Subject: 2U storage server for our archive halls

Hello,

Our archive halls have run out of rack height, so we need a high-density storage server, two units high, that holds 24 hot-swap 3.5-inch SAS drives (SFF-8301, 9 W each). Twelve are fitted at delivery and the rest follow as the archive grows. We expect to take 20,000 servers a year.

Any drive must be replaceable from the cold aisle, without tools, while the server and the other drives keep running. The aisle is narrow. During a drive change nothing may reach more than 550 mm in front of the rack posts, and with the server shut no more than 30 mm. No catch should need more than 30 N, and no pull more than 120 N.

The server lies on fixed rails in 19-inch racks to EIA-310: 450 mm between posts, holes 465.1 mm apart with M5 nuts, height 88.1 mm at most. Behind the posts' front face there are 930 mm before the cable space. Two people lift it in, so keep it under 42 kg with all drives fitted.

Inside we need two 125 W LGA3647 processors, sixteen DDR4 modules of 4 W, and three low-profile PCIe positions, one of them for the storage controller. Power comes from two plug-in 12 V supplies of the common redundant size, 73.5 x 40 x 185 mm and 1,100 W. Either must carry everything alone. Air enters at 10 to 35 °C from the front and may leave no more than 20 K warmer, even with one fan stopped. The server must pass IEC 62368-1.

The maker is a sheet-metal enclosure works with its own moulding shop. Its tumbler takes only small pieces, so any edge that hands meet on a large one has to be brushed by hand.

Regards,
Storage operations

**Design reasoning**

**What the brief adds up to**

- Heat: processors 250 W, memory 64 W, drives 216 W, six 20 W fans 120 W, controller and support chips 33 W. That is 683 W, or 57 A at 12 V.
- Air: 683 / (1.15 x 1,005 x 20) = 0.030 m³/s, so 30 l/s at a 20 K rise.
- Weight on the slides: twelve drives in carriers at about 0.78 kg each, plus sheet, board and slides, make about 12 kg a bay.

**Fitting 24 drives behind a face that shows twelve**

1. *Two bays, one behind the other, both sliding forward.* The face holds four columns of three drives. Three drives stack to 78.3 mm, and the body is 86.8 mm high. Loading from above fails because a drive on edge is 101.6 mm high. Twelve drives at the rear would take the face that the supplies, cards and network jacks need. So each bay is 198 mm deep, and the computer lies behind both.

2. *Bay 2 travels too.* If only bay 1 moved, bay 2's face would stay 176 mm behind the posts, and a drive drawn from it could not be lifted past the server above. Bay 2 therefore runs out 198 mm, until its front edge is level with the ears. Bay 1 runs 230 mm further, 428 mm in all. A carrier with its handle open is about 210 mm long, so it comes out into the 230 mm gap and lifts away.

**Slides in 8.5 mm a side**

3. *Three plain, greased steel members.* The bays are 429 mm wide in a tub 446 mm wide inside. A common 12.7 mm ball slide does not fit in the 8.5 mm left on each side. The outer member (1.5 mm) is riveted to the tub, the middle one (1.2 mm) carries bay 2, and the inner one (2.5 mm) carries bay 1 behind the middle one's lips.

4. *Strength.* Fully open, bay 1's drives hang 350 mm ahead of the outer members. Each side carries 59 N x 350 mm = 20.7 Nm. The middle member's 55 mm web alone has 1.2 x 55² / 6 = 605 mm³, which gives 34 MPa. Mild steel yields above 140 MPa.

5. *Friction is the price.* The outer members overlap the middle ones by 172 mm. The rear reaction is 118 N x (350 − 78) / 172 = 187 N and the front one 423 N. At a friction coefficient of 0.15 the pull is about 91 N.

**Holding the bays shut**

6. *Two zinc levers beside the drives.* Drives fill the face between the slides, so the levers stand in the strips at its sides. Each tips 18° about a pin at its foot, and its hook leaves a keeper on the tub. The spring gives 22 N on a 10 mm arm, so about 4 N at the fingers, 55 mm up. An orange acetal slider locks the left lever. Zinc casting gives foot, hook and spring peg in one piece.

**Drives, blanks and moving cables**

7. *Carriers.* A 0.8 mm steel frame holds the drive by four screws. A zinc handle pivots in a moulded bezel, and its claw works in a window of the bay wall. It opens after a sprung button slides 2.3 mm.

8. *Blanks.* Twelve slots start empty, and once some are filled, the open ones would take the air from those drives. A one-piece moulded blank with narrow slits and its own snap arm fills each.

9. *Cables stay plugged in.* A fold on the floor opens behind bay 2. Bay 1's loop rolls forward by half of its 230 mm and is carried across the gap by a steel rail.

**Moving 30 l/s through a full box**

10. *Six 60 x 38 mm fans between bays and computer.* They draw through twelve 60 x 13 mm windows in each backplane and push through the heat sinks. An 80 mm fan in the same kind of holder would be 85.2 mm high, and 83.3 mm is free. Each fan lifts out in a snap-in holder.

11. *Processors side by side.* Each has a 4 mm copper base with 38 aluminium fins along the air. Four springs press it down with 4 x 79 N/mm x 2.7 mm = 850 N. A moulded shroud keeps the air in the fins and off the way over the memory.

12. *Supplies stacked at the left rear.* A steel shelf parts their cage into two bays. One 1,100 W supply covers the 683 W of the running server.

**Body**

13. *1 mm galvanised steel for chassis and bays.* The tub is 448 mm wide between posts 450 mm apart, so rivets and screws in its sides are countersunk. The bays' own tops form the roof over the drives, which saves a sheet in the height. The cover starts behind them, at 375 mm.

**How the pieces are made**

- Tub, cover, panels, pans and tops: stamped from coil and, except for the flat tops, folded. At 20,000 a year dies are justified. They ask for a 1 mm inner radius, reliefs at bends and tapped collars in place of nuts.
- Edges that hands meet on these large sheets have 0.2 mm breaks, brushed by hand. Fastener seats stay square. The fan wall, cable rail and middle and inner slide members would be sharp where hands reach for a fan or a drive, so they are brushed too, at the price of more labour. The inner member is 51.8 mm high, because at 51.5 mm its breaks would leave 0.15 mm more play up and down.
- Dividers: stamped with raised carrier guides, and staked by tabs to pan and top.
- Housings, levers and carrier handles: zinc die castings with draft, painted. The pivot holes of housings and levers are drilled after casting.
- Ears, badge, bezels, blanks, fan holders and shroud: injection-moulded in PC-ABS V0, with draft and mostly rounded inside corners.
- Bought: drives, supplies, fans, processors, memory, sockets, controller, rivets, screws, pins and cable ties.

**Order of assembly**

1. Press standoffs, keepers and cover pins into the tub; rivet in the outer slide members.
2. Slide the shelf into the supply cage and stake it; screw on the power board. Rivet in cage, fan wall and rear panel.
3. Fit system board, processors, heat sinks, memory and cards, then fans and shroud.
4. Build each bay with dividers, top, backplane and slide members. Load bay 2's carriers, run bay 1 into bay 2, and clinch its stop pins with bay 1 drawn out, where an anvil reaches.
5. Run both bays into the tub and fit the stop screws, then latches and ears.
6. Fit blanks, supplies and cover. Pack thirteen spare carriers and their 52 screws with the server.

**Check against the brief**

| Target | Verdict |
|---|---|
| 24 drives, each changed from the front without tools, the rest running | Reach met; no tools in the aisle, as each new drive is screwed into a spare carrier at the bench. Thirteen come in the server's box: twelve for the drives that follow, and one for exchanges once all slots are full; running on is to be tested, as bay 1's drives lose their forced air while it is drawn out, and bay 2's lose part of theirs |
| 550 mm into the aisle | Met: 450 mm, or 468 mm with the levers tipped |
| 30 mm in front when shut | Met: 22 mm |
| EIA-310, 88.1 mm high | Met: 86.8 mm high, with captive M5 screws 465.1 mm apart; the tub is 448 mm wide, and the 0.3 mm ribbons to the ears lie in the 1 mm left at each side |
| 930 mm behind the posts | Met: 836 mm, at the supply handles |
| 42 kg | Estimated 37 kg: 28 kg with twelve drives, and 9 kg for twelve more; to be weighed |
| Catches under 30 N | To be tested. The stiffest worked out is the blank's arm: 3 x 2,400 x 47.5 / 30³ x 1.4 mm = 18 N |
| Pull under 120 N | To be tested: 91 N, plus the drag of the cables |
| Two processors, 16 memory modules, three PCIe positions, two supplies | Room met: each has its socket, and the supply bays are 74.4 mm wide and at least 40.6 mm high. The boards' data lanes are still to be laid out |
| One supply carries all | Met while running: 683 W of 1,100 W. Not shown for the start: the drives' starting current is still to be worked out, and if 24 at once ask too much, the expanders must start them in turn |
| 20 K with one fan stopped | To be tested: five fans must give 6 l/s each, plus what flows back through the stopped one, against 31 l/s in free air |
| IEC 62368-1 | Missed until the moving 12 V cables are fused (see the weak spots); the rest is to be tested. The small acetal slider is not a V0 plastic. The harness foam grips a 12 V cable, and plain foam has no flame rating, so it is a grade rated HF-1. The grip pad has no rating, but needs none: it is 23 x 26 x 0.5 mm = 0.3 cm³ of plastic outside the steel cover |

Weak spots, of which the grease and the cables stay open:

- The plain slides depend on their grease, so the pull has to be tested on worn ones too.
- The folding cables need a life test. The fold and bay 1's loop each have one that carries 12 V from the 1,100 W supplies and could start a fire if it wears through, so the power board needs a fuse that protects both. It must carry the 19 A that 24 running drives and two expanders draw, and the drives' starting current, yet blow before the cables' copper overheats. That current and the copper's cross-section are still to be worked out. The model below lacks this fuse, and isn't released without it.
- The cover lies under the next server, so a fan change means drawing this one out of the rack.
- Brushing the large sheets takes hand labour.

design.py (build123d, millimetres) builds the pieces and their assembly, and ends with product, the parts list, where each made piece names the folder of its shop programs. Its other words: bodies: what moves as one, the first standing still; joins: how the copies of a body hold; joints: a tree, each at 0 in the pose drawn; stops: copies that meet at the end of a range; followers: pushed along until they touch; springs: their two ends; cables: drawn only; order: each copy with the way it comes from, and how far; show: about six seconds of the product at work; part_of: the larger machine; limbs: a latch, tab or flap that bends as part of its piece; carries: the load of its use; yearly: how many are made in a year; spec: the ratings, loads, sizes and flows of such a product; tools: tool points with their payload. Part 1 of 3:

FILE: design.py
"""2U storage server: two sliding bays of twelve 3.5-inch slots ahead of a two-processor computer."""
from math import cos, radians, sin, tan

from build123d import *


# ---- Chassis; y = 0 is the face of the rack posts
T, R = 1, 1  # sheet and inner bend radius
BREAK, RELIEF = 0.2, 0.5  # chamfer on the cut edges that hands meet; from a cut edge to the bend of a flange beside it
HEIGHT, HALF, DEPTH = 86.8, 224, 810
WALL, ROOF = HALF - T, HEIGHT - T  # inner faces
FRONT, EAR_IN, EAR_OUT, EAR_WALL = -22, 226, 241, 1.6
RACK_X, RACK_Z, FERRULE, RACK_TRAVEL = 232.55, 21.2, 6.4, 8  # EIA-310, middle hole of the lower unit
EAR_SCREWS = [(233.5, 9), (237.2, 71.7)]
EAR_BOARD_X, EAR_BOARD_T, EAR_BOARD_Y, EAR_BOARD_Z = 230.4, 1, -19.2, 29
EAR_TOP = {-1: 75.5, 1: HEIGHT}
RIBBON_X, RIBBON_Z, RIBBON_IN = 229.5, (46, 54), 392
BADGE_SCREW, BADGE_TAB = (-234, -10), 80
POWER_AT, USB_Z, MICRO_Z, BAR_X, BAR_Z, LED_Z = (235.2, 79), 60.5, 34, (-232.2, -228.2), (41, 72), 35.5
COVER_Y, SKIRT_Z, COVER_SLIDE, RECESS = 375, 70, 10, 0.5
COVER_PINS, COVER_PIN_Z = (400, 590, 770), 78
TOUCH_X, TOUCH_Y, TOUCH, TOUCH_R = 148.5, 481, (23, 26), 2
LATCH_RIVETS, LATCH_RIVET_Y, LATCH_T, LATCH_NOSE_Z, LATCH_BEND = (-6, 6), 526, 3, (79, 81.5), 2
REAR_Y, LEDGE_Z = 800, 82

# ---- Bays; a bay's own y runs back from its front edge
BAY, COLUMN, ROW = 198, 107, 27.7
BAY_Y = (FRONT, FRONT + BAY)
BAY_IN, PAN_Z, MOUTH = 2 * COLUMN - T / 2, 2.6, 10
BAY_OUT, FLANGE_X = BAY_IN + T, 222.5
DIVIDERS = (-COLUMN, 0, COLUMN)
ROWS = [PAN_Z + 13.8 + k * ROW for k in range(3)]
SLOTS = [((i - 1.5) * COLUMN, z) for i in range(4) for z in ROWS[::-1]]
GUIDES = [(z + 6.4, z + (13.9 if z < ROWS[2] else 9.9)) for z in ROWS]
GUIDE_Y, GUIDE_L, GUIDE_H = {1: (37, 121), -1: (58, 142)}, 18, 1.5  # by the way that they face
WINDOW_Y, WINDOW_H, LATCH_PLAY = (18.7, 26), 8.4, 0.5  # latch seat in each slot's right wall
TOP_RIVET_X, TOP_RIVET_Y, TOP_DIP = 218.8, (28, 112, 184), 0.4
TAB, PLAIN_TAB, STAKED_TABS, STAKE_HEAD = 6, 36, (62, 98, 152), 0.35
PAD_X = BAY_OUT + 0.5  # embossed seats under the housings
BACKPLANE_Y, BACKPLANE_T, BACKPLANE_X, BACKPLANE_Z = 180, 2, 212.5, (3, 84.5)
DIVIDER_LUG_Z, WALL_LUG_Z, LUG_REACH = (20, 74), (16, 66), 6  # the backplane's seats
BACKPLANE_SCREWS = [(x + LUG_REACH, z) for x in DIVIDERS for z in DIVIDER_LUG_Z] + [(side * (BAY_IN - LUG_REACH), z) for side in (-1, 1) for z in WALL_LUG_Z]
AIR_WINDOW, EXPANDER_AT = (60, 13), (-4, 47)
AIR_Z = [z + 3 for z in ROWS]

STROKE_1, STROKE_2 = 230, BAY  # bay 1 out of bay 2, bay 2 out of the tub
SLIDE_T, SLIDE_R, SLIDE_Z, SLIDE_Y, SLIDE_PLAY = 1.5, 1.2, 54.5, (2, 372), 0.2
OUTER_H = 58.4
MIDDLE_H = OUTER_H - 2 * (SLIDE_T + SLIDE_PLAY)
MIDDLE_T, MIDDLE_X, LIP_X, LIP, SEAT_Y = 1.2, 220.7, 215.2, 6, BAY_Y[1] + 70
INNER_X, INNER_T, INNER_H = 216.7, 2.5, 51.8  # its edges ride in the middle member's bends, behind the lips
OUTER_RIVETS = [(y, z) for y in (20, 187, 354) for z in (-18, 18)]
INNER_RIVETS = [(y, z) for y in (84, 168) for z in (-13, 13)]
MIDDLE_TABS, MIDDLE_TAB = (85, 170), 10
STOP_SCREW_Y, STOP_PIN_Y, STOP_PIN = 160, 120, 7.1
RAIL_Y, RAIL_MID, RAIL_WEB, RAIL_TABS, HARNESS = (50, 440), 17.5, -221.8, (80, 160), 6  # cable rail of bay 1

# ---- Release levers and lock
PIVOT, LEVER_OPEN, LEVER_X, LEVER_T = (-16, 7.5), 18, (216.7, 225.5), 4
FOOT_X, FOOT_Z, PIN_SEAT, BLOCK_Z, HOUSING_Y = 219.7, 17, 223, 66, -1.5
HOUSING_SCREWS = [(-5.5, sum(guide) / 2) for guide in GUIDES[:2]]
KEEPER, LEVER_SPRING, LEVER_SPRING_Z = (8, 7.5), (222.4, -5.5), (9, 22)
LOCK_Z, LOCK_TRAVEL, BOLT_Y = 68, 4, (-17, -14)
DETENT_Y, DETENT_Z, LEAF_Y, LEAF_Z = -4.15, 78.4, (-5.5, -4.25), 69.5  # the lock's leaf clicks over a ridge

# ---- Blank and carrier; their own origin lies on the middle of a slot
BEZEL_H, BLANK_FACE, BLANK_ARM, BLANK_BEND = 27, -10.2, 30, 3
BLANK_Y, CARRIER_Y = WINDOW_Y[0] + LATCH_PLAY, 26
CARRIER_FACE, CARRIER_T, RAIL_X, RAIL_Z = -18, 0.8, 52.7, (-13.6, 5.9)
HINGE, HEEL, HANDLE_OPEN, BUTTON_TRAVEL = (47.5, -13), (2.4, 8), 35, 2.3
BUTTON_X, BUTTON_SPRING, BEZEL_PEGS = (-41.5, -26), (-50, -2.3), [(x, z) for x in (-22.5, 41) for z in (-8, 8)]
COIL_R, COIL_WIRE, COIL_LEG, COIL_H = 1.6, 0.5, 8, 2.7  # handle spring
DRIVE, DRIVE_Y, DRIVE_Z = (101.6, 147, 26.1), 2, -13.3  # SFF-8301
DRIVE_SCREWS = [(DRIVE_Y + DRIVE[1] - back, DRIVE_Z + 6.35) for back in (28.5, 130.1)]
SAS_X, SAS_Z = -13.4, DRIVE_Z + 3.5  # SFF-8482

# ---- Fans and computer
FANS, FAN_Z, FAN, FAN_D, FAN_Y = [-148 + 66 * k for k in range(6)], 42, 60, 38, 413.5
FAN_HOLES = [(x, z) for x in (-25, 25) for z in (-25, 25)]
HOLDER_FACE, HOLDER_LEG, HOLDER_BARB_Z = -1.6, 20, 80
TROUGH_Y, TROUGH_TOP = (FAN_Y + HOLDER_FACE - 0.5, FAN_Y + FAN_D + 0.5), 84.5
BOARD_X, BOARD_Y, BOARD_Z, BOARD_T = (-129, 213), (462, 798), 6, 2
BOARD_TOP = BOARD_Z + BOARD_T
BOARD_SCREWS = [(x, y) for x in (-123.5, 42, 207.5) for y in (469, 552, 635, 765)]
CPUS, CPU_Y, CPU_TOP = (-42, 126), 552, 8.5
SINK, SINK_T, SINK_SCREWS, SINK_SPRING, POST_H = (78, 108), 4, [(x, y) for x in (-31, 31) for y in (-48, 48)], 13, 6
FINS, FIN_T, FIN_PITCH, FIN_L, FIN_H = 38, 0.4, 2, 82, 47
DIMMS = [x + side * (46 + 8.5 * k) for x in CPUS for side in (-1, 1) for k in range(4)]
DIMM, DIMM_SEAT = (1.4, 133.35, 31.25), 2.4  # DDR4
CARDS, CARD_Y, CARD_OFF, BRACKET_T = [58 + 20.32 * k for k in range(3)], 726, 7.5, 0.8  # low-profile PCIe
JACKS, REAR_USB, PORT_Y = (-104, -82, -60), (-36, -16), REAR_Y - 0.2
CHIPSET, CHIP_H, CHIP_SINK = (-40, 690), 2.5, 28
SHROUD_X, SHROUD_Y, SHROUD_Z, SHROUD_TOP = (-134, 218), (456, 626), 70, 84.9
SHROUD_TABS = [(x, y) for x in (SHROUD_X[0] + 1, SHROUD_X[1] - 1) for y in (490, 600)]
PSU, PSU_X, PSU_Z = (73.5, 185, 40), -182.4, (1.1, 42.7)  # CRPS
CAGE_X, CAGE_Y, CAGE_TOP, CAGE_TABS = (PSU_X - 37.2, PSU_X + 37.2), 610, 83.7, (680, 770)
PSU_LATCH, PSU_EDGE_Z, SHELF_Y, SHELF_Z, SHELF_NIP = (-26, 20), 8.5, (642, DEPTH), 42.1, 0.05
POWER_SCREWS = [(PSU_X + side * 30.5, z + 29) for side in (-1, 1) for z in PSU_Z]

# ---- Mouldings and die castings: radii of inside corners and at the roots of ribs, and the draft where cavity and core shut on each other
COVE, ROOT, SHUT_OFF = 0.8, 0.4, 3

# ---- Coil springs: outer diameter, wire and fitted length
LEVER_COIL, BUTTON_COIL = (5.5, 0.7, LEVER_SPRING_Z[1] - LEVER_SPRING_Z[0]), (4, 0.4, BUTTON_X[0] - BUTTON_SPRING[0])
RACK_COIL, SINK_COIL = (8.8, 0.6, 16.5), (9.4, 1.8, SINK_SPRING)

# ---- Plugs, each in its board's own x and y
FAN_PLUGS, FEED_PLUG, PANEL_PLUGS = [(max(x + 14, -108), 468) for x in FANS], (-105, 660), [(-118, 685), (200, 655)]
SUPPLY_PLUGS = [(PSU_X, z + 19.5) for z in PSU_Z]
BAY_POWER, BAY_LINK = ([(x, z) for z in (58, 35)] for x in (-118, 100))  # in, and on to the next bay
EAR_PLUG = (-6.5, sum(RIBBON_Z) / 2)
HARNESS_X, HARNESS_Z, FOAM, LOOP_X, LANE_X = -201, (60, 44), (34, 46, 10), -185, (CAGE_X[1] + T + SHROUD_X[0]) / 2  # the cables' ways
TIE_X, TIE_Z = [(i - 1.5) * COLUMN + 25 for i in (0, 2)], [z + ROW / 2 for z in AIR_Z[1::-1]]

CUT = Mode.SUBTRACT
AXES = {"x": Vector(1, 0, 0), "y": Vector(0, 1, 0), "z": Vector(0, 0, 1)}
SIDES = (-1, 1)


# ================================================================ features
# Each adds to the open BuildPart. It runs along an axis over a span, and its sketch has the other two coordinates.
def about(middle, size):
    return middle - size / 2, middle + size / 2


def sided(side, *values):
    return tuple(side * v for v in values)


def seat(at, way, along=None):
    """A place whose z points the given way, such as "-x"."""
    normal = AXES[way[1]] * (1 if way[0] == "+" else -1)
    return Plane(at, AXES[along or ("y" if way[1] == "x" else "x")], normal).location


def grow(axis, span, sketch, draft=0, mode=Mode.ADD):
    """Extrudes a sketch from span[0] to span[1]; with draft it narrows on the way."""
    start, end = span
    place = seat(AXES[axis] * start, "+-"[end < start] + axis)
    if sum(Plane(place).y_dir) < 0:
        sketch = sketch.mirror(Plane.XZ)
    with BuildPart() as body:
        extrude(Sketch([face if face.normal_at().Z > 0 else -face for face in sketch.faces()]), abs(end - start), taper=draft)
    add(place * body.part, mode=mode)


def pad(axis, span, u, v, draft=0, r=0, mode=Mode.ADD, at=((0, 0),)):
    with BuildSketch() as sketch:
        with Locations(*[(a + sum(u) / 2, b + sum(v) / 2) for a, b in at]):
            size = abs(u[1] - u[0]), abs(v[1] - v[0])
            RectangleRounded(*size, r) if r else Rectangle(*size)
    grow(axis, span, sketch.sketch, draft, mode)


def rod(axis, span, centres, d, draft=0, mode=Mode.ADD):
    with BuildSketch() as sketch:
        with Locations(*centres):
            Circle(d / 2)
    grow(axis, span, sketch.sketch, draft, mode)


def prism(axis, span, corners, draft=0, mode=Mode.ADD):
    with BuildSketch() as sketch:
        Polygon(*corners, align=None)
    grow(axis, span, sketch.sketch, draft, mode)


def cove(piece, r=COVE, edges=None):
    """Rounds the inside corners among these edges, or those that the last feature made."""
    def inside(edge):
        normals = [face.normal_at(edge @ 0.5) for face in piece.faces() if edge in face.edges()]
        apart = normals[0] - normals[-1]
        return apart.length > 0.5 and piece.part.is_inside(edge @ 0.5 + apart * 0.02)

    among = edges or piece.edges(Select.LAST)
    fillet([edge for edge in piece.edges() if edge in among and inside(edge)], r)


def strip(axis, span, path, t=T, r=R):
    """Bent sheet, by the corners of its middle line."""
    with BuildSketch() as sketch:
        with BuildLine():
            FilletPolyline(*path, radius=r + t / 2)
        trace(line_width=t)
    grow(axis, span, sketch.sketch)


def turned(profile, places=(Location(),), mode=Mode.ADD):
    """Revolves (radius, z) corners about each place's z."""
    with BuildPart() as body:
        with BuildSketch(Plane.XZ):
            Polygon(*profile, align=None)
        revolve(axis=Axis.Z)
    add([place * body.part for place in places], mode=mode)


def pierce(places, d, deep=T):
    turned([(0, 0), (d / 2, 0), (d / 2, -deep), (0, -deep)], places, CUT)


def drill(places, d, deep, tapped=False):
    """Holes that are drilled, or drilled and tapped, after casting or stamping."""
    pierce(places, d, deep)


# Forms of the press tools. Each place lies on the sheet's face, its z the way that the form rises.
def emboss(places, l, w, h, r=None, hole=0, t=T):
    """A flat top of l x w (round, without r), walls at 45 degrees."""
    with BuildPart() as mound:
        for z, more in ((0, h), (h, 0)):
            with BuildSketch(Plane.XY.offset(z)):
                RectangleRounded(l + 2 * more, w + 2 * more, r + more) if r else Circle(l / 2 + more)
        loft(ruled=True)
    add([place * mound.part for place in places])
    add([place * Pos(0, 0, -t) * mound.part for place in places], mode=CUT)
    if hole:
        pierce([place * Pos(0, 0, h) for place in places], hole, t)


def bridge(places, l, w, h, t=T):
    """A band that is cut along both sides and raised on ramps of 45 degrees."""
    mitre = t / 2 * tan(radians(22.5))
    for end, z, mode in ((l / 2 + mitre, 0, Mode.ADD), (l / 2 - mitre, -t, CUT)):
        with BuildPart() as band:
            prism("y", about(0, w), [(-end, z), (h - end, z + h), (end - h, z + h), (end, z)])
        add([place * band.part for place in places], mode=mode)


def lance(places, w, l, t=T):
    """A tab that stands up square at y = -l / 2."""
    with BuildPart() as window:
        pad("z", (-t, 0), about(0, w), about(0, l))
    with BuildPart() as tab:
        pad("z", (-t / 2, l - t / 2), about(0, w), about(-l / 2, t))
    add([place * window.part for place in places], mode=CUT)
    add([place * tab.part for place in places])


def collar(places, tap, h, t=T):
    turned([(0, 0), ((tap + t) / 2, 0), ((tap + t) / 2, h), (0, h)], places)
    pierce([place * Pos(0, 0, h) for place in places], tap, h + t)


def countersink(places, hole=3.1, t=T):
    """120 degrees, 0.6 deep."""
    turned([(0, 0), (hole / 2 + 0.6 * tan(radians(60)), 0), (hole / 2, -0.6), (hole / 2, -t), (0, -t)], places, CUT)


def deburr(piece, edges=None):
    """Breaks these cut edges, or all that the sheet has so far, on both its faces. Seats of fasteners are cut afterwards and stay square."""
    cut, broad = set(), set()
    for face in piece.faces():
        narrow = 2 * face.area < T * sum(edge.length for edge in face.edges())
        (cut if narrow else broad).update(face.edges())
    rims = set(edges) if edges else cut & broad
    chamfer([edge for edge in piece.edges() if edge in rims], BREAK)


def stakes(axis, face, way, size, at, staked):
    """The ends of tabs: spread to twice their thickness, or standing out as they are stamped."""
    u, v = (2 * side if staked and side == min(size) else side for side in size)
    pad(axis, (face, face + way * STAKE_HEAD * (1 if staked else 2)), about(0, u), about(0, v), at=at)


def behind(places, by=T):
    return [place * Pos(0, 0, -by) for place in places]


def flipped(places, by=T):
    return [place * Rot(180, 0, 0) for place in behind(places, by)]


# ================================================================ fastenings, each on the outer face of its first sheet
def on_walls(points, x=HALF):
    return [seat((side * x, y, z), "-+"[side > 0] + "x") for side in SIDES for y, z in points]


def under_floor(points):
    return [seat((x, y, 0), "-z") for x, y in points]


OUTER_SEATS = on_walls([(y, SLIDE_Z + z) for y, z in OUTER_RIVETS])
STOP_SEATS = on_walls([(STOP_SCREW_Y, SLIDE_Z)])
KEEPER_SEATS = on_walls([KEEPER])
COVER_PIN_SEATS = on_walls([(y, COVER_PIN_Z) for y in COVER_PINS])
STANDOFF_SEATS = under_floor(BOARD_SCREWS)
TROUGH_SEATS = under_floor([(x, FAN_Y + FAN_D / 2) for x in (FANS[0], *FANS[2:4], FANS[5])])
CAGE_SEATS = under_floor([(CAGE_X[1] + 7, y) for y in (645, 715, 785)])
REAR_SEATS = under_floor([(x, REAR_Y + 5.5) for x in (-115, 20, 195)]) + [seat((HALF, REAR_Y + 5.5, z), "+x") for z in (15, 58)]
CAGE_REAR_SEATS = [seat((CAGE_X[1], REAR_Y + 5.5, z), "-x") for z in (15, 58)]
EAR_SEATS = [seat((side * x, 0, z), "+y") for side in SIDES for x, z in EAR_SCREWS]
RACK_SEATS = [seat((side * RACK_X, -T, RACK_Z), "-y") for side in SIDES]
LATCH_SEATS = [seat((x - TOUCH_X, LATCH_RIVET_Y, HEIGHT - RECESS), "+z") for x in LATCH_RIVETS]
TOP_SEATS = [seat((side * TOP_RIVET_X, y, HEIGHT), "+z") for side in SIDES for y in TOP_RIVET_Y]
HOUSING_PADS = on_walls([(y - FRONT, z) for y, z in HOUSING_SCREWS], BAY_OUT)
INNER_PADS = on_walls([(y, SLIDE_Z + z) for y, z in INNER_RIVETS], BAY_OUT)
BRACKET_SEATS = [seat((x, REAR_Y + 5.5, LEDGE_Z), "+z") for x in CARDS]
DRIVE_SEATS = on_walls(DRIVE_SCREWS, RAIL_X)


# ================================================================ sheet metal
def make_tub():
    x, ear = HALF - T / 2, -T / 2
    with BuildPart() as tub:
        strip("y", (R + RELIEF, DEPTH), [(-x, HEIGHT), (-x, T / 2), (x, T / 2), (x, HEIGHT)])
        for side, top in ((-1, BADGE_TAB - 3), (1, HEIGHT)):  # rack flanges
            for span in ((4, RIBBON_Z[0]), (RIBBON_Z[1], top)):
                strip("z", span, [(side * x, 10), (side * x, ear), (side * EAR_OUT, ear)])
        strip("x", about(BADGE_SCREW[0], 9), [(ear, 74), (ear, BADGE_TAB - T / 2), (-15, BADGE_TAB - T / 2)])
        pad("x", (-HALF, HALF), about(RIBBON_IN, 6), RIBBON_Z, r=1, mode=CUT)  # where the ribbons come in
        deburr(tub)
        pierce(RACK_SEATS, FERRULE)
        pierce(KEEPER_SEATS + COVER_PIN_SEATS + STANDOFF_SEATS, 4.2)
        pad("z", (0, T), about(CAGE_X[0] - T / 2, 1.3), about(0, 10.3), mode=CUT, at=[(0, y) for y in CAGE_TABS])
        pad("z", (0, T), about(0, 2.4), about(0, 8.4), mode=CUT, at=SHROUD_TABS)
        countersink(OUTER_SEATS + TROUGH_SEATS + CAGE_SEATS + REAR_SEATS + EAR_SEATS)
        countersink(STOP_SEATS, 4.1)
        collar([seat((*BADGE_SCREW, BADGE_TAB - T), "-z")], 3, 1.1)
        emboss([seat((x, y, T), "+z") for x, _ in SLOTS[::3] for y in (105, 275)], 40, 150, 0.4, r=8)  # floor ribs
        emboss([seat((x, y, T), "+z") for x in CPUS for y in (520, 580, 700)], 130, 14, 1.5, r=6)
    return tub.part


def make_cover():
    x, z = WALL - 0.4 - T / 2, HEIGHT - T / 2
    with BuildPart() as cover:
        strip("y", (COVER_Y, DEPTH), [(-x, SKIRT_Z), (-x, z), (x, z), (x, SKIRT_Z)])
        pins = [(y, COVER_PIN_Z) for y in COVER_PINS]  # L-slots
        pad("x", (-HALF, HALF), (-COVER_SLIDE - 2.2, 2.1), (-2.4, 2.4), mode=CUT, at=pins)
        pad("x", (-HALF, HALF), (-COVER_SLIDE - 2.2, -COVER_SLIDE + 3), (-10, 0), mode=CUT, at=pins)
        through = (ROOF - RECESS, HEIGHT)
        pad("z", through, about(0, 4.5), (772, 797), mode=CUT, at=[(-94 + 7 * k, 0) for k in range(43)])
        pad("z", through, about(-TOUCH_X, TOUCH[0] + 0.6), about(TOUCH_Y, TOUCH[1] + 0.6), r=2, mode=CUT)
        deburr(cover)
        beads = [seat((side * 205, y, ROOF), "-z", "y") for side in SIDES for y in (495, 690)] + [seat((side * 100, 394, ROOF), "-z") for side in SIDES]
        emboss(beads, 190, 2, RECESS, r=0.9)
        emboss([seat((-TOUCH_X, LATCH_RIVET_Y, ROOF), "-z")], TOUCH[0], 12, RECESS, r=2)
        emboss([seat((TOUCH_X, TOUCH_Y, ROOF), "-z")], TOUCH[0] + 0.6, TOUCH[1] + 0.6, RECESS, r=2)
        rod("z", through, [(x - TOUCH_X, LATCH_RIVET_Y) for x in LATCH_RIVETS], 3.1, mode=CUT)
    return cover.part

def make_rear_panel():
    y, left, right, top = REAR_Y + T / 2, CAGE_X[1] + T, WALL, ROOF - T / 2
    ledge, through = (CARDS[0] - 13, CARDS[-1] + 13), (REAR_Y, REAR_Y + T)
    inset = T + R + RELIEF
    with BuildPart() as panel:
        pad("y", through, (left + inset, right - inset), (T + inset, LEDGE_Z - 4))
        strip("x", (left + 4, right - 4), [(DEPTH, 1.5 * T), (y, 1.5 * T), (y, 20)])
        for x, inward in ((left + T / 2, 10), (right - T / 2, -10)):
            strip("z", (5, SKIRT_Z - 3), [(x, DEPTH), (x, y), (x + inward, y)])
        for span, z in (((left + inset, ledge[0] - 2), top), (ledge, LEDGE_Z - T / 2), ((ledge[1] + 2, right - inset), top)):
            strip("x", span, [(y, 70), (y, z), (DEPTH, z)])
        for span, end in (((-105, 30), 828), ((150, 186), 835)):  # tongues behind the cover; flat, and no handles
            pad("z", about(top, T), span, (REAR_Y + 3, end), r=5)
        pad("y", through, about(0, 12), (14, 74), r=1, mode=CUT, at=[(x, 0) for x in CARDS])
        pad("y", through, about(0, 15), (BOARD_TOP, BOARD_TOP + 13), mode=CUT, at=[(x, 0) for x in JACKS])
        pad("y", through, about(0, 15), (BOARD_TOP - 0.5, BOARD_TOP + 7), mode=CUT, at=[(x, 0) for x in REAR_USB])
        deburr(panel)
        for x0, columns, z0, rows in ((-135, 27, 28, 9), (117, 15, 11, 12)):
            rod("y", through, [(x0 + 6.6 * (i + k % 2 / 2), z0 + 5.75 * k) for i in range(columns) for k in range(rows)], 5, mode=CUT)
            deburr(panel, panel.edges(Select.LAST).group_by(Axis.Y)[-1])
        pierce(behind(REAR_SEATS + CAGE_REAR_SEATS), 3.1)
        collar(flipped(BRACKET_SEATS), 3, 1.1)
    return panel.part


def make_bracket():
    """Low-profile PCIe bracket, 79.2 x 18.42."""
    t = BRACKET_T
    with BuildPart() as bracket:
        strip("x", about(0, 18.42), [(REAR_Y - t / 2, 11), (REAR_Y - t / 2, LEDGE_Z + t / 2), (DEPTH, LEDGE_Z + t / 2)], t, t)
        pad("y", (REAR_Y - t, REAR_Y), about(0, 10.2), (LEDGE_Z + t - 79.2, 12))
        rod("z", (LEDGE_Z, LEDGE_Z + t), [(0, REAR_Y + 5.5)], 3.6, mode=CUT)
    return bracket.part


def make_fan_wall():
    front, back = TROUGH_Y[0] - T / 2, TROUGH_Y[1] + T / 2
    through = (front - T, back + T)
    with BuildPart() as wall:
        strip("x", about(0, 2 * WALL - 5), [(front, TROUGH_TOP), (front, 1.5 * T), (back, 1.5 * T), (back, TROUGH_TOP)])
        rod("y", through, [(x, FAN_Z) for x in FANS], FAN - 2, mode=CUT)
        pad("y", through, about(HARNESS_X, FOAM[0] - 8), about(sum(HARNESS_Z) / 2, FOAM[1] - 8), r=4, mode=CUT)  # harnesses
        pad("y", through, (-HALF, LOOP_X + 7), (0, RAIL_MID + 9.5), mode=CUT)  # bay 1's cable loop rolls through
        deburr(wall)
        pad("y", (front - T, front + T), about(0, 9), (HOLDER_BARB_Z - 3.2, HOLDER_BARB_Z + 1 + LATCH_PLAY), mode=CUT, at=[(x, 0) for x in FANS])
        pad("y", (back - T, back + T), about(-TOUCH_X, 13), (74.5, LATCH_NOSE_Z[1] + 0.2), mode=CUT)  # cover latch seat
        lance([seat((x, FAN_Y + FAN_D / 2, 2 * T), "+z", "y") * Rot(0, 0, turn) * Pos(0, 4 - HOLDER_LEG, 0) for x in FANS for turn in (0, 180)], 16, 4)  # between each holder's legs
        pierce(behind(TROUGH_SEATS), 3.1)
    return wall.part


def make_foam():  # grips the harnesses and shuts their window; slit to lay them in
    with BuildPart() as foam:
        pad("z", (0, FOAM[2]), about(0, FOAM[0]), about(0, FOAM[1]), r=3)
        rod("z", (0, FOAM[2]), [(0, z - sum(HARNESS_Z) / 2) for z in HARNESS_Z], HARNESS - 1, mode=CUT)
    return foam.part


def make_supply_cage():
    left, right, top = CAGE_X[0] - T / 2, CAGE_X[1] + T / 2, CAGE_TOP + T / 2
    with BuildPart() as cage:
        strip("y", (CAGE_Y + T + R + RELIEF, DEPTH), [(left, T), (left, top), (right, top), (right, 1.5 * T), (right + 10.5, 1.5 * T)])
        pad("z", (0, 4), (CAGE_X[1] - 1, right + 12), (REAR_Y - 6, DEPTH), mode=CUT)
        pad("x", about(left, T), about(0, 10), (0, T), at=[(y, 0) for y in CAGE_TABS])
        for x, z in POWER_SCREWS:
            wall, inward = (left, 1) if x < PSU_X else (right, -1)
            strip("z", about(z, 10), [(wall, CAGE_Y + 10), (wall, CAGE_Y + T / 2), (x + inward * 4.5, CAGE_Y + T / 2)])
        deburr(cage)
        pad("x", about(right, T), (DEPTH + PSU_LATCH[0] - 7, DEPTH + PSU_LATCH[0] + LATCH_PLAY), about(PSU_LATCH[1], 9), mode=CUT, at=[(0, z) for z in PSU_Z])
        pad("x", about(right, T), (SHELF_Y[0] - 0.1, DEPTH), about(SHELF_Z, T + 0.2), mode=CUT)  # the shelf's slit; the rear panel is riveted across its end
        pad("x", about(left, T), about(0, 10.2), about(SHELF_Z, T + 0.2), mode=CUT, at=[(y, 0) for y in CAGE_TABS])
        countersink(CAGE_REAR_SEATS)
        pierce(behind(CAGE_SEATS), 3.1)
        collar([seat((x, CAGE_Y + T, z), "+y") for x, z in POWER_SCREWS], 3, 1.1)
    return cage.part


def make_supply_shelf(staked=True):  # parts the cage into two CRPS bays, right up to their mouths
    outside = CAGE_X[0] - T
    with BuildPart() as shelf:
        pad("z", about(SHELF_Z, T), (CAGE_X[0] - SHELF_NIP, CAGE_X[1] + T + SHELF_NIP), SHELF_Y)  # nipped between the far wall and the rear panel, so it does not buzz
        pad("z", about(SHELF_Z, T), (outside, CAGE_X[0]), about(0, 10), at=[(0, y) for y in CAGE_TABS])
        stakes("x", outside, -1, (10, T), [(y, SHELF_Z) for y in CAGE_TABS], staked)
    return shelf.part


def guides(x, way):
    """The carriers' guides on a wall whose face at x looks the given way."""
    for low, high in GUIDES:
        bridge([seat((x, y, (low + high) / 2), "-+"[way > 0] + "x") for y in GUIDE_Y[way]], GUIDE_L, high - low, GUIDE_H)


def latch_seats(x):
    pad("x", (x, x + T), WINDOW_Y, about(0, WINDOW_H), mode=CUT, at=[(0, z) for z in ROWS])


def tab_slots(span, tabs):
    pad("z", span, about(0, T + 0.2), about(0, TAB + 0.2), mode=CUT, at=[(x, y) for x in DIVIDERS for y in tabs])


def backplane_lugs(x, way, screw_x, heights, wide):
    """Tapped lugs, bent from the wall at x."""
    for z in heights:
        strip("z", about(z, wide), [(x, BACKPLANE_Y - 7), (x, BACKPLANE_Y - T / 2), (screw_x + way * 5, BACKPLANE_Y - T / 2)])
    collar([seat((screw_x, BACKPLANE_Y - T, z), "-y") for z in heights], 3, 1.1)


def make_pan(front):
    x, floor, top = BAY_IN + T / 2, PAN_Z - T / 2, ROOF - T / 2
    with BuildPart() as pan:
        strip("y", (MOUTH, BAY - 1), [(-FLANGE_X, top), (-x, top), (-x, floor), (x, floor), (x, top), (FLANGE_X, top)])
        pad("z", about(floor, T), about(0, 2 * BAY_IN - 4), (0, MOUTH))  # sill
        pad("x", (-HALF, HALF), (MOUTH, 22), (ROOF - 3, ROOF), mode=CUT)
        pad("x", (-HALF, HALF), (BACKPLANE_Y - 3.5, BAY), about(0, 17), mode=CUT, at=[(0, z) for z in WALL_LUG_Z])  # frees the lugs, and passes the harness
        deburr(pan)
        tab_slots(about(floor, T), (PLAIN_TAB, *STAKED_TABS[1:]))
        latch_seats(BAY_IN)
        pierce(behind(TOP_SEATS), 3.1)
        if front:
            emboss(HOUSING_PADS, 7, 7, PAD_X - BAY_OUT, hole=3.2)
            emboss(INNER_PADS, 7, 7, INNER_X - BAY_OUT, hole=3.1)
            pad("x", (-HALF, -BAY_IN), about(0, TAB + 0.2), about(RAIL_MID + HARNESS + T / 2, T + 0.2), mode=CUT, at=[(y, 0) for y in RAIL_TABS])
        else:
            pad("x", (-HALF, HALF), about(0, MIDDLE_TAB + 0.2), about(SLIDE_Z, MIDDLE_T + 0.2), mode=CUT,
                at=[(y, side * (MIDDLE_H - MIDDLE_T) / 2) for y in MIDDLE_TABS for side in SIDES])
        for side in SIDES:
            backplane_lugs(side * x, -side, side * (BAY_IN - LUG_REACH), WALL_LUG_Z, 14)
            guides(side * BAY_IN, -side)
    return pan.part


def make_top(front):
    with BuildPart() as top:
        pad("z", (ROOF, HEIGHT), about(0, 2 * FLANGE_X), (1, BAY - 0.5), r=1)
        if front:
            pad("z", (ROOF, HEIGHT), about(0, 10), (0, HOUSING_Y - FRONT + 0.5), mode=CUT, at=[(side * (BAY_OUT + 5.2), 0) for side in SIDES])
        deburr(top)
        if front:
            emboss([seat((x, y, ROOF), "-z") for x in DIVIDERS for y in STAKED_TABS], 11, 11, TOP_DIP)
            emboss([seat((side * 98, 165, ROOF), "-z") for side in SIDES], 190, 2, TOP_DIP, r=0.9)
        else:
            emboss([seat((x, 104, ROOF), "-z") for x in DIVIDERS], 28, 118, TOP_DIP, r=3)
        tab_slots((ROOF - TOP_DIP, HEIGHT), (PLAIN_TAB, *STAKED_TABS))
        countersink(TOP_SEATS)
    return top.part


def make_divider(staked=True):
    sheet, end, dip = about(0, T), BACKPLANE_Y - T - R, HEIGHT - TOP_DIP
    with BuildPart() as divider:
        prism("x", sheet, [(MOUTH, PAN_Z), (end, PAN_Z), (end, ROOF - TOP_DIP), (43, ROOF - TOP_DIP), (43, ROOF), (MOUTH, ROOF)])
        pad("x", sheet, about(PLAIN_TAB, TAB), (PAN_Z - T, HEIGHT))
        pad("x", sheet, about(STAKED_TABS[2], TAB), (PAN_Z - T, PAN_Z))
        for tabs, face, way in ((STAKED_TABS, dip, 1), (STAKED_TABS[1:2], PAN_Z - T, -1)):
            pad("x", sheet, about(0, TAB), (face - way * 2, face), at=[(y, 0) for y in tabs])
            stakes("z", face, way, (T, TAB), [(0, y) for y in tabs], staked)
        backplane_lugs(0, 1, LUG_REACH, DIVIDER_LUG_Z, 20)
        latch_seats(-T / 2)
        for way in SIDES:
            guides(way * T / 2, way)
    return divider.part


def channel(span, web, leg, tips, t=T, r=R):
    """By the middle lines of its web and legs."""
    strip("y", span, [(tips, leg), (web, leg), (web, -leg), (tips, -leg)], t, r)


def make_outer_member():
    with BuildPart() as member:
        channel(SLIDE_Y, WALL - SLIDE_T / 2, (OUTER_H - SLIDE_T) / 2, PAD_X, SLIDE_T, SLIDE_R)
        rod("x", (WALL - SLIDE_T, WALL), OUTER_RIVETS, 3.1, mode=CUT)
        collar([seat((WALL - SLIDE_T, STOP_SCREW_Y, 0), "-x")], 4, 0.6, SLIDE_T)
    return member.part


def make_middle_member(staked=True):
    t = MIDDLE_T
    web, leg = MIDDLE_X - t / 2, (MIDDLE_H - t) / 2
    tabs = [(BAY_Y[1] + y, side * leg) for y in MIDDLE_TABS for side in SIDES]
    with BuildPart() as member:
        pad("y", SLIDE_Y, (LIP_X, MIDDLE_X), about(0, MIDDLE_H), r=R + t)
        pad("y", SLIDE_Y, (LIP_X + t, MIDDLE_X - t), about(0, MIDDLE_H - 2 * t), r=R, mode=CUT)
        pad("y", SLIDE_Y, (LIP_X, LIP_X + t), about(0, MIDDLE_H - 2 * LIP), mode=CUT)  # leaves the lips that hold the inner member in
        middles = [(edge, edge @ 0.5) for edge in member.edges()]
        deburr(member, [edge for edge, at in middles if at.Y < SEAT_Y and (at.Y < SLIDE_Y[0] + 1) != (abs(abs(at.Z) - MIDDLE_H / 2 + LIP) < 0.01)])  # the front end and the lips
        pad("x", (BAY_OUT, LIP_X + t + R), (SEAT_Y - 3, SLIDE_Y[1]), about(0, OUTER_H), mode=CUT)
        pad("x", (BAY_OUT, web - t / 2 - R), (SEAT_Y, SLIDE_Y[1]), about(0, t), at=[(0, side * leg) for side in SIDES])  # seat of bay 2
        pad("x", (BAY_OUT, BAY_IN), about(0, MIDDLE_TAB), about(0, t), at=tabs)
        stakes("x", BAY_IN, -1, (MIDDLE_TAB, t), tabs, staked)
        pad("x", about(web, t), (STOP_SCREW_Y - 2, STOP_SCREW_Y + STROKE_2 + 2), about(0, 5.4), mode=CUT)
        rod("x", about(web, t), [(STOP_PIN_Y, 0)], STOP_PIN, mode=CUT)
    return member.part


def make_inner_member():
    with BuildPart() as member:
        pad("x", (INNER_X, INNER_X + INNER_T), SLIDE_Y, about(0, INNER_H), r=4)
        pad("x", (INNER_X, INNER_X + INNER_T), (STOP_PIN_Y - STOP_PIN / 2, STOP_PIN_Y + STOP_PIN / 2 + STROKE_1), about(0, 10), r=3.5, mode=CUT)
        rims = member.edges().group_by(Axis.X)
        deburr(member, [*rims[0], *rims[-1]])
        countersink([seat((INNER_X + INNER_T, FRONT + y, z), "+x") for y, z in INNER_RIVETS], t=INNER_T)
    return member.part


def make_cable_rail(staked=True):
    """Grips bay 1's two cables between its legs, and carries them across the gap between the bays."""
    leg = HARNESS + T / 2
    tabs = [(FRONT + y, leg) for y in RAIL_TABS]
    with BuildPart() as rail:
        channel(RAIL_Y, RAIL_WEB, leg, -BAY_OUT - 0.8)
        deburr(rail)
        channel((RAIL_Y[0], FRONT + BACKPLANE_Y - 5), RAIL_WEB, leg, -BAY_OUT)
        pad("x", (-BAY_OUT, -BAY_IN), about(0, TAB), about(0, T), at=tabs)
        stakes("x", -BAY_IN, 1, (TAB, T), tabs, staked)
    return rail.part


# ================================================================ release levers; side is -1 on the left
def make_housing(side):
    x = lambda *values: sided(side, *values)
    plate, outside = PAD_X + 1.5, LEVER_X[1]
    lug_top = PIVOT[1] + (FOOT_Z - PIVOT[1] + (FRONT - PIVOT[0]) * sin(radians(LEVER_OPEN))) / cos(radians(LEVER_OPEN))  # the open lever lands here
    with BuildPart() as housing:
        prism("x", x(PAD_X, plate), [(FRONT, PAN_Z - T), (HOUSING_Y, PAN_Z - T), (HOUSING_Y, BLOCK_Z + 1), (-12.5, BLOCK_Z + 1), (-12.5, 44), (FRONT, 39)])
        pad("x", x(PAD_X, outside), (FRONT, HOUSING_Y), (BLOCK_Z, HEIGHT), 1, r=0.8)
        pad("x", x(plate, FOOT_X - 0.3), (FRONT, -10), (PAN_Z - T, lug_top), 1)
        rod("x", x(plate, 222), HOUSING_SCREWS, 6.5, 2)
        pad("x", x(plate, outside), (-9, HOUSING_Y - 0.5), (LEVER_SPRING_Z[1] - 0.1, LEVER_SPRING_Z[1] + 2.2), 1)  # spring seat
        pad("x", x(plate, outside - 1), (FRONT + LEVER_T, HOUSING_Y - 0.5), (35.5, 37.7), 1)  # the shut lever rests here
        pad("x", x(PAD_X, outside - 1.8), (FRONT + 1.8, HOUSING_Y - 1.8), (LOCK_Z, HEIGHT - 2), 2, r=0.8, mode=CUT)
        pad("x", x(PAD_X, outside - 1.8), (BOLT_Y[0] - 0.6, BOLT_Y[1] + 0.6), (BLOCK_Z - 0.5, LOCK_Z + 2), SHUT_OFF, mode=CUT)  # the bolt's slot
        if side < 0:
            ridge = DETENT_Z + LOCK_TRAVEL / 2
            prism("x", x(outside - 1.7, PAD_X), [(DETENT_Y + dy, ridge + dz) for dy, dz in ((0, 0), (1.2, -3.2), (1.8, -3.2), (1.8, 3.2), (1.2, 3.2))], 0.5)
        way = "+-"[side > 0] + "x"
        drill([seat((side * PAD_X, y, z), way) for y, z in HOUSING_SCREWS], 3, 7, tapped=True)
        drill([seat((side * PAD_X, *PIVOT), way)], 4, FOOT_X - 0.3 - PAD_X)
    return housing.part


def make_lever(side):
    x = lambda *values: sided(side, *values)
    back, top, seat_z, hook = FRONT + LEVER_T, BLOCK_Z - 0.7, LEVER_SPRING_Z[0], KEEPER[0] + 2.8
    with BuildPart() as lever:
        prism("x", x(FOOT_X, LEVER_X[1]), [(FRONT, 3.5), (FRONT + 1.5, 2), (-2.5, 2), (-2.5, seat_z), (-10.5, seat_z), (-10.5, 12.5), (back + 2, FOOT_Z + 1), (back, 35), (back, top), (FRONT, top)], 1)
        pad("x", x(FOOT_X, LEVER_X[0]), (FRONT, back), (FOOT_Z, top))
        prism("x", x(FOOT_X, FOOT_X + 2.8), [(-3, 3), (2, 3), (5, 10), (hook, 10), (hook, 6), (hook + 1.2, 6), (hook + 7, 12.5), (hook + 7, 13.5), (hook + 1, 15.5), (2, 15.5), (-2, seat_z), (-3, seat_z)])  # hook
        prism("x", x(FOOT_X, FOOT_X + 2.8), [(back - 1, 58), (-11, 58), (-11, top), (BOLT_Y[1] + 0.5, top), (BOLT_Y[1] + 0.5, 61.5), (back - 1, 61.5)])  # the lock's bolt drops in here
        pad("x", x(*about(LEVER_SPRING[0], 2.8)), about(LEVER_SPRING[1], 2), (seat_z - 1, seat_z + 2))  # spring peg
        rod("x", x(LEVER_X[1], PIN_SEAT), [PIVOT], 7.7, 2, CUT)
        drill([seat((side * PIN_SEAT, *PIVOT), "-+"[side > 0] + "x")], 4.3, PIN_SEAT - FOOT_X)
    return lever.part


def make_lock_slider():
    face, top = -PAD_X - 0.1, HEIGHT - 2 - LOCK_TRAVEL
    with BuildPart() as slider:
        pad("x", (face, face - 1.5), (FRONT + 2.05, HOUSING_Y - 2.05), (LOCK_Z, top), r=0.8)
        pad("x", (face, -223.5), BOLT_Y, (62.5, top - 0.5), 1)
        pad("x", (face, -BAY_IN - 0.3), (-19.5, -15.5), (70, 78), r=0.8)  # thumb piece
        pad("x", (face, face - 1.5), (LEAF_Y[0] - 1.3, HOUSING_Y), (LEAF_Z, top), mode=CUT)
        prism("x", (face, face - 1.5), [(LEAF_Y[0], LEAF_Z), (LEAF_Y[1], LEAF_Z), (LEAF_Y[1], DETENT_Z - 1.2), (DETENT_Y + 0.73, DETENT_Z), (LEAF_Y[1], DETENT_Z + 1.2), (LEAF_Y[0], DETENT_Z + 1.2)])  # its nose is steeper than the ridge, and rides on its tip
    return slider.part

# ================================================================ ears
def ear_shell(side):
    x, top, inside = lambda *values: sided(side, *values), EAR_TOP[side], FRONT + EAR_WALL
    with BuildPart() as ear:
        pad("y", (-T, FRONT), x(EAR_IN, EAR_OUT), (0, top), 0.5, r=0.8)
        pad("y", (FRONT, -T), x(EAR_IN - 6, RACK_X + 5.4), about(RACK_Z, 10.8), 0.5, r=5, mode=CUT)
        for low, high in ((EAR_WALL, RACK_Z - 7), (RACK_Z + 7, top - EAR_WALL)):
            pad("y", (-T, inside), x(EAR_IN + EAR_WALL, EAR_OUT - EAR_WALL), (low, high), 0.5, mode=CUT)
            cove(ear)
        for z in ((RACK_Z + 6.5, EAR_BOARD_Z + 0.4), (top - 3, top - 1.1)):  # ribs below and above the board
            pad("y", (inside - 0.5, -T), x(EAR_IN + 1, EAR_BOARD_X + 2.5), z, 0.5)
            cove(ear, ROOT)
        groove = about(EAR_BOARD_X + EAR_BOARD_T / 2, EAR_BOARD_T + 0.5)
        pad("y", (-T, EAR_BOARD_Y - 0.1), x(*groove), (RACK_Z + 7, top - EAR_WALL), 0.5, mode=CUT)  # guides and stops the board
        pad("y", (-T, -5), x(EAR_IN - 1, RIBBON_X), RIBBON_Z, 3, mode=CUT)  # the ribbon's way out
        bosses = [(side * a, z) for a, z in EAR_SCREWS]
        pad("y", (inside - 0.5, -T), about(0, 5.6), about(0, 5.6), 0.5, at=bosses)
        cove(ear, ROOT)
        rod("y", (-T, -14), bosses, 2.5, 0.5, CUT)
    return ear.part

def make_left_ear():
    inside = FRONT + EAR_WALL
    with BuildPart() as ear:
        add(ear_shell(-1))
        pad("y", (inside + COVE, inside), (BAR_X[0], BAR_X[1] + 0.1), (LED_Z - 3.2, BAR_Z[1]), mode=CUT)  # the light bar's seat
        for z in (BAR_Z, about(LED_Z, 4)):
            pad("y", (FRONT, inside), BAR_X, z, mode=CUT)
    return ear.part


def make_right_ear():
    through, deck = (FRONT, FRONT + EAR_WALL + COVE), EAR_BOARD_X + EAR_BOARD_T
    with BuildPart() as ear:
        add(ear_shell(1))
        pad("y", through, about(POWER_AT[0], 7.6), about(POWER_AT[1], 7.6), r=1, mode=CUT)
        pad("y", through, (deck + 0.2, deck + 6.8), about(USB_Z, 14), r=0.8, mode=CUT)
        pad("y", through, (deck - 0.2, deck + 3.2), about(MICRO_Z, 8.2), r=0.8, mode=CUT)
        pad("y", through, (231.4, 237.6), about(0, 1.3), r=0.5, mode=CUT, at=[(0, 44.1 + 2.6 * k) for k in range(3)])
        rod("y", through, [(229, 31.5)], 1.5, mode=CUT)
    return ear.part


def make_badge():
    low, (x, y) = EAR_TOP[-1] + 0.1, BADGE_SCREW
    with BuildPart() as badge:
        pad("z", (low, HEIGHT), (-EAR_OUT, -EAR_IN), (FRONT, 1), 0.5, r=0.8)
        pad("z", (low, HEIGHT - EAR_WALL), (EAR_WALL - EAR_OUT, -EAR_IN - EAR_WALL), (FRONT + EAR_WALL, 1), 0.5, mode=CUT)
        pad("z", (low, HEIGHT), (-EAR_OUT - 1, -EAR_IN + 1), (-T - 0.7, 2), SHUT_OFF, mode=CUT)  # open at the back
        rod("z", (HEIGHT - 1, BADGE_TAB), [(x, y)], 6.5, 1)
        rod("z", (HEIGHT, BADGE_TAB), [(x, y)], 3.3, 0.5, CUT)
        rod("z", (HEIGHT, HEIGHT - 1), [(x, y)], 5.8, mode=CUT)
    return badge.part


def make_light_bar():
    inside, lens = FRONT + EAR_WALL, (BAR_X[0] + 0.1, BAR_X[1] - 0.1)
    with BuildPart() as bar:
        pad("y", (inside, EAR_BOARD_Y - 0.1), (BAR_X[0] - 0.6, BAR_X[1]), (LED_Z - 3, BAR_Z[1] - 0.6))
        for low, high in (BAR_Z, about(LED_Z, 4)):
            pad("y", (inside, FRONT + 0.4), lens, (low + 0.1, high - 0.7 * (high > 50) - 0.1))
    return bar.part


def make_power_button():
    with BuildPart() as button:
        pad("y", (3, 0), about(0, 7.2), about(0, 7.2), r=0.9)
        pad("y", (3, 1.8), about(0, 7.2), about(0, 8.6), r=0.9)  # keeps it in the ear
        rod("y", (3, 1.2), [(0, 0)], 3, mode=CUT)
    return button.part


# ================================================================ cover furniture
def make_cover_latch():
    under, (w, l) = ROOF - RECESS, TOUCH
    front, nose, (low, high), wall = TOUCH_Y - l / 2, about(0, 12), LATCH_NOSE_Z, TROUGH_Y[1]
    with BuildPart() as latch:
        pad("z", (under - LATCH_T, under), about(0, w), (front - 3, LATCH_RIVET_Y + 6), 1, r=1)
        pad("z", (under, HEIGHT), about(0, w), about(TOUCH_Y, l), 1, r=1.8)
        pad("z", (under - LATCH_T, under - 2), about(0, w - 5), about(TOUCH_Y, l - 5), 1, r=1, mode=CUT)
        pad("z", (under - LATCH_T, low), nose, (front - 3, front), 1)  # nose and barb
        prism("x", nose, [(front - 1, low), (front - 1, high), (wall - LATCH_PLAY, high), (wall - LATCH_PLAY, high + 1.3), (wall - 1.3, high + 1.3), (wall - 5, low + 1.2), (wall - 5, low)])
        rod("z", (under - LATCH_T, under), [(x, LATCH_RIVET_Y) for x in LATCH_RIVETS], 3.2, 1, CUT)
    return latch.part


def make_grip_pad():
    with BuildPart() as grip:
        pad("z", (0, RECESS), about(0, TOUCH[0]), about(0, TOUCH[1]), r=TOUCH_R)
    return grip.part


# ================================================================ drive blank and carrier
def make_blank():
    half, rim, floor = BEZEL_H / 2, BEZEL_H / 2 - 2.4, -1.6
    with BuildPart() as blank:
        pad("y", (0, BLANK_FACE), about(0, 102.8), (-half, half), 1)
        pad("y", (BLANK_FACE, floor), (-49.6, -27), (-rim, rim), 1, mode=CUT)  # thumb recess
        cove(blank)
        pad("y", (BLANK_FACE, 0), (-25.4, 24.6), about(0, 1.5), 1, r=0.6, mode=CUT, at=[(0, side * (rim - 0.75)) for side in SIDES])  # air slits
        pad("y", (0, BLANK_FACE + 1.6), (-25.2, 24.4), about(0, 16), 1, mode=CUT)
        cove(blank)
        pad("y", (BLANK_FACE, 0), (26.1, 53), (-rim, rim), 1, r=COVE, mode=CUT)
        pad("y", (0, BLANK_FACE), (28.3, 51.4), about(0, 19.6), 1)  # finger piece of the catch
        pad("y", (BLANK_FACE, floor), (31.2, 49.4), about(0, 21), 1, mode=CUT)
        cove(blank)
        pad("y", (floor - COVE, 0), (31.5, 34), about(0, 13), mode=CUT)
        pad("y", (0, 30), (-RAIL_X, -50.2), (-half, RAIL_Z[1]), 0.5)  # runners and stop
        pad("y", (0, GUIDE_Y[1][0] - GUIDE_L / 2 + 0.25 - BLANK_Y), (-52.6, -50.2), (0, half), 0.5)
        pad("y", (0, 48), (48.6, RAIL_X), (-half, -rim + 0.2), 0.5)
        pad("y", (0, BLANK_ARM + 6), (48.2, 51.4), (-half, half), 0.5)
        cove(blank, edges=blank.edges().filter_by(lambda e: abs(e.center().Y) < 0.01 and e.length > 15))
        pad("x", (54.5, 47), (-0.6, BLANK_ARM), about(0, 2.6), 1, r=0.6, mode=CUT, at=[(0, side * (rim - 1.1)) for side in SIDES])  # frees the arm
        prism("z", about(0, 7), [(51, 0), (54, 0), (54, 0.8), (51, 6)])  # barb
    return blank.part


def make_carrier_frame():
    t = CARRIER_T
    x = RAIL_X - t / 2
    with BuildPart() as frame:
        strip("z", (RAIL_Z[0], BEZEL_H / 2), [(-x, 138), (-x, t / 2), (x, t / 2), (x, 138)], t, t)
        pad("z", (RAIL_Z[1], BEZEL_H), about(0, 8), (-1, 140), mode=CUT, at=[(side * (RAIL_X + 1), 0) for side in SIDES])  # the rails run under the guides
        with BuildSketch() as vents:
            with Locations(*[(-13.4 + 5.5 * (i + k % 2 / 2), 4.8 * (k - 1.5)) for i in range(8) for k in range(4)]):
                RegularPolygon(2.1, 6, major_radius=False, rotation=30)
        grow("y", (0, t), vents.sketch_local, mode=CUT)
        rod("y", (0, t), BEZEL_PEGS, 2.6, mode=CUT)
        emboss(flipped(DRIVE_SEATS, t), 7, 7, RAIL_X - t - DRIVE[0] / 2, hole=3.7, t=t)
    return frame.part


def make_bezel(staked=True):
    half, (hx, hy), inside = BEZEL_H / 2, HINGE, CARRIER_FACE + 1.8
    stop = hx + HEEL[0] * cos(radians(HANDLE_OPEN)) - HEEL[1] * sin(radians(HANDLE_OPEN))  # the open handle's heel lands here
    with BuildPart() as bezel:
        pad("y", (0, -2), about(0, 104), (-half, half), 1)
        pad("y", (0, CARRIER_FACE), (-52, BUTTON_X[1]), (-half, half), 1)
        cove(bezel)
        pad("y", (0, inside), (-50.3, -27.3), about(0, BEZEL_H - 3.2), SHUT_OFF, mode=CUT)
        cove(bezel)
        pad("y", (CARRIER_FACE, -11.9), (BUTTON_X[0] - BUTTON_TRAVEL, -25), about(0, 15.8), 1, mode=CUT)
        pad("y", (-2, 0), (-18.5, 36), about(0, 21), mode=CUT)
        rod("y", (CARRIER_FACE, CARRIER_FACE + 0.6), [(-48, side * 5.5) for side in SIDES], 2.5, mode=CUT)  # lamp lenses
        for z, end in ((-2.9, 0), (0, -4.4), (2.9, 0)):  # the button spring's nest
            pad("y", (inside - 0.5, end), (-50.6, -45), about(z, 1.4), 0.5)
            cove(bezel, ROOT)
        pad("y", (-2, hy - 2.4), (hx - 10, hx + 2.4), about(0, 3.6), 0.5, at=[(0, side * 9.3) for side in SIDES])  # knuckles
        cove(bezel)
        fillet(bezel.edges().filter_by(lambda e: abs(e.center().Y - hy + 2.4) < 0.01 and e.center().X > hx + 2), 2.2)
        pad("y", (-2, hy + 6.5), (stop - 5, stop), about(0, 17), 0.5)
        cove(bezel, ROOT)
        pad("y", (-2, hy + COIL_R + COIL_WIRE / 2), about(hx - COIL_LEG + 1, 2.4), about(0, 6), 0.5)
        for side in SIDES:
            rod("z", sided(side, half, 7), [HINGE], 2, mode=CUT)
        rod("y", (0, CARRIER_T + (0 if staked else 2.8)), BEZEL_PEGS, 2.4)  # heat stakes
        if staked:
            rod("y", (CARRIER_T, CARRIER_T + 0.7), BEZEL_PEGS, 4.8)
    return bezel.part


def make_handle():
    half, (hx, hy), back = BEZEL_H / 2, HINGE, BLANK_Y - CARRIER_Y
    inside, rim = hy - 2.6, BEZEL_H / 2 - 2
    with BuildPart() as handle:
        pad("y", (back, CARRIER_FACE), (-25.6, hx + 5), (-half, half), 1)
        fillet(handle.edges().filter_by(Axis.Z).group_by(Axis.Y)[0].sort_by(Axis.X)[-1], 4.9)
        pad("y", (back, inside), (-23.6, hx + HEEL[0]), (-rim, rim), 2, mode=CUT)
        pad("y", (back, hy - 1.6), (hx + 1, hx + 6), about(0, 5), SHUT_OFF, mode=CUT, at=[(0, side * (rim - 2.3)) for side in SIDES])  # clears the knuckles
        pad("y", (CARRIER_FACE, inside), about(0, 14.9), about(0, 16), mode=CUT, at=[(-8.5 + 16.5 * k, 0) for k in range(3)])
        pad("y", (CARRIER_FACE, CARRIER_FACE + 0.4), (35.5, 44), about(0, 9), r=1, mode=CUT)
        pad("y", (inside, hy - COIL_R - COIL_WIRE / 2), about(hx - COIL_LEG + 1, 3), about(0, 6))  # spring seat
        pad("y", (back, hy + HEEL[1]), (hx + HEEL[0], hx + 5), about(0, 13.4))  # heel and claw
        pad("y", (back, hy + HEEL[1]), (hx + HEEL[0], 54.3), about(0, 7))
        pad("y", (back, -14), (-27.6, -25), about(0, 10), 1)  # tongue under the button
        pad("y", (back, -12), (-29, -25.5), about(0, 12), SHUT_OFF, mode=CUT)
        for side in SIDES:
            rod("z", sided(side, half, rim - 0.5), [HINGE], 2.3, mode=CUT)
    return handle.part
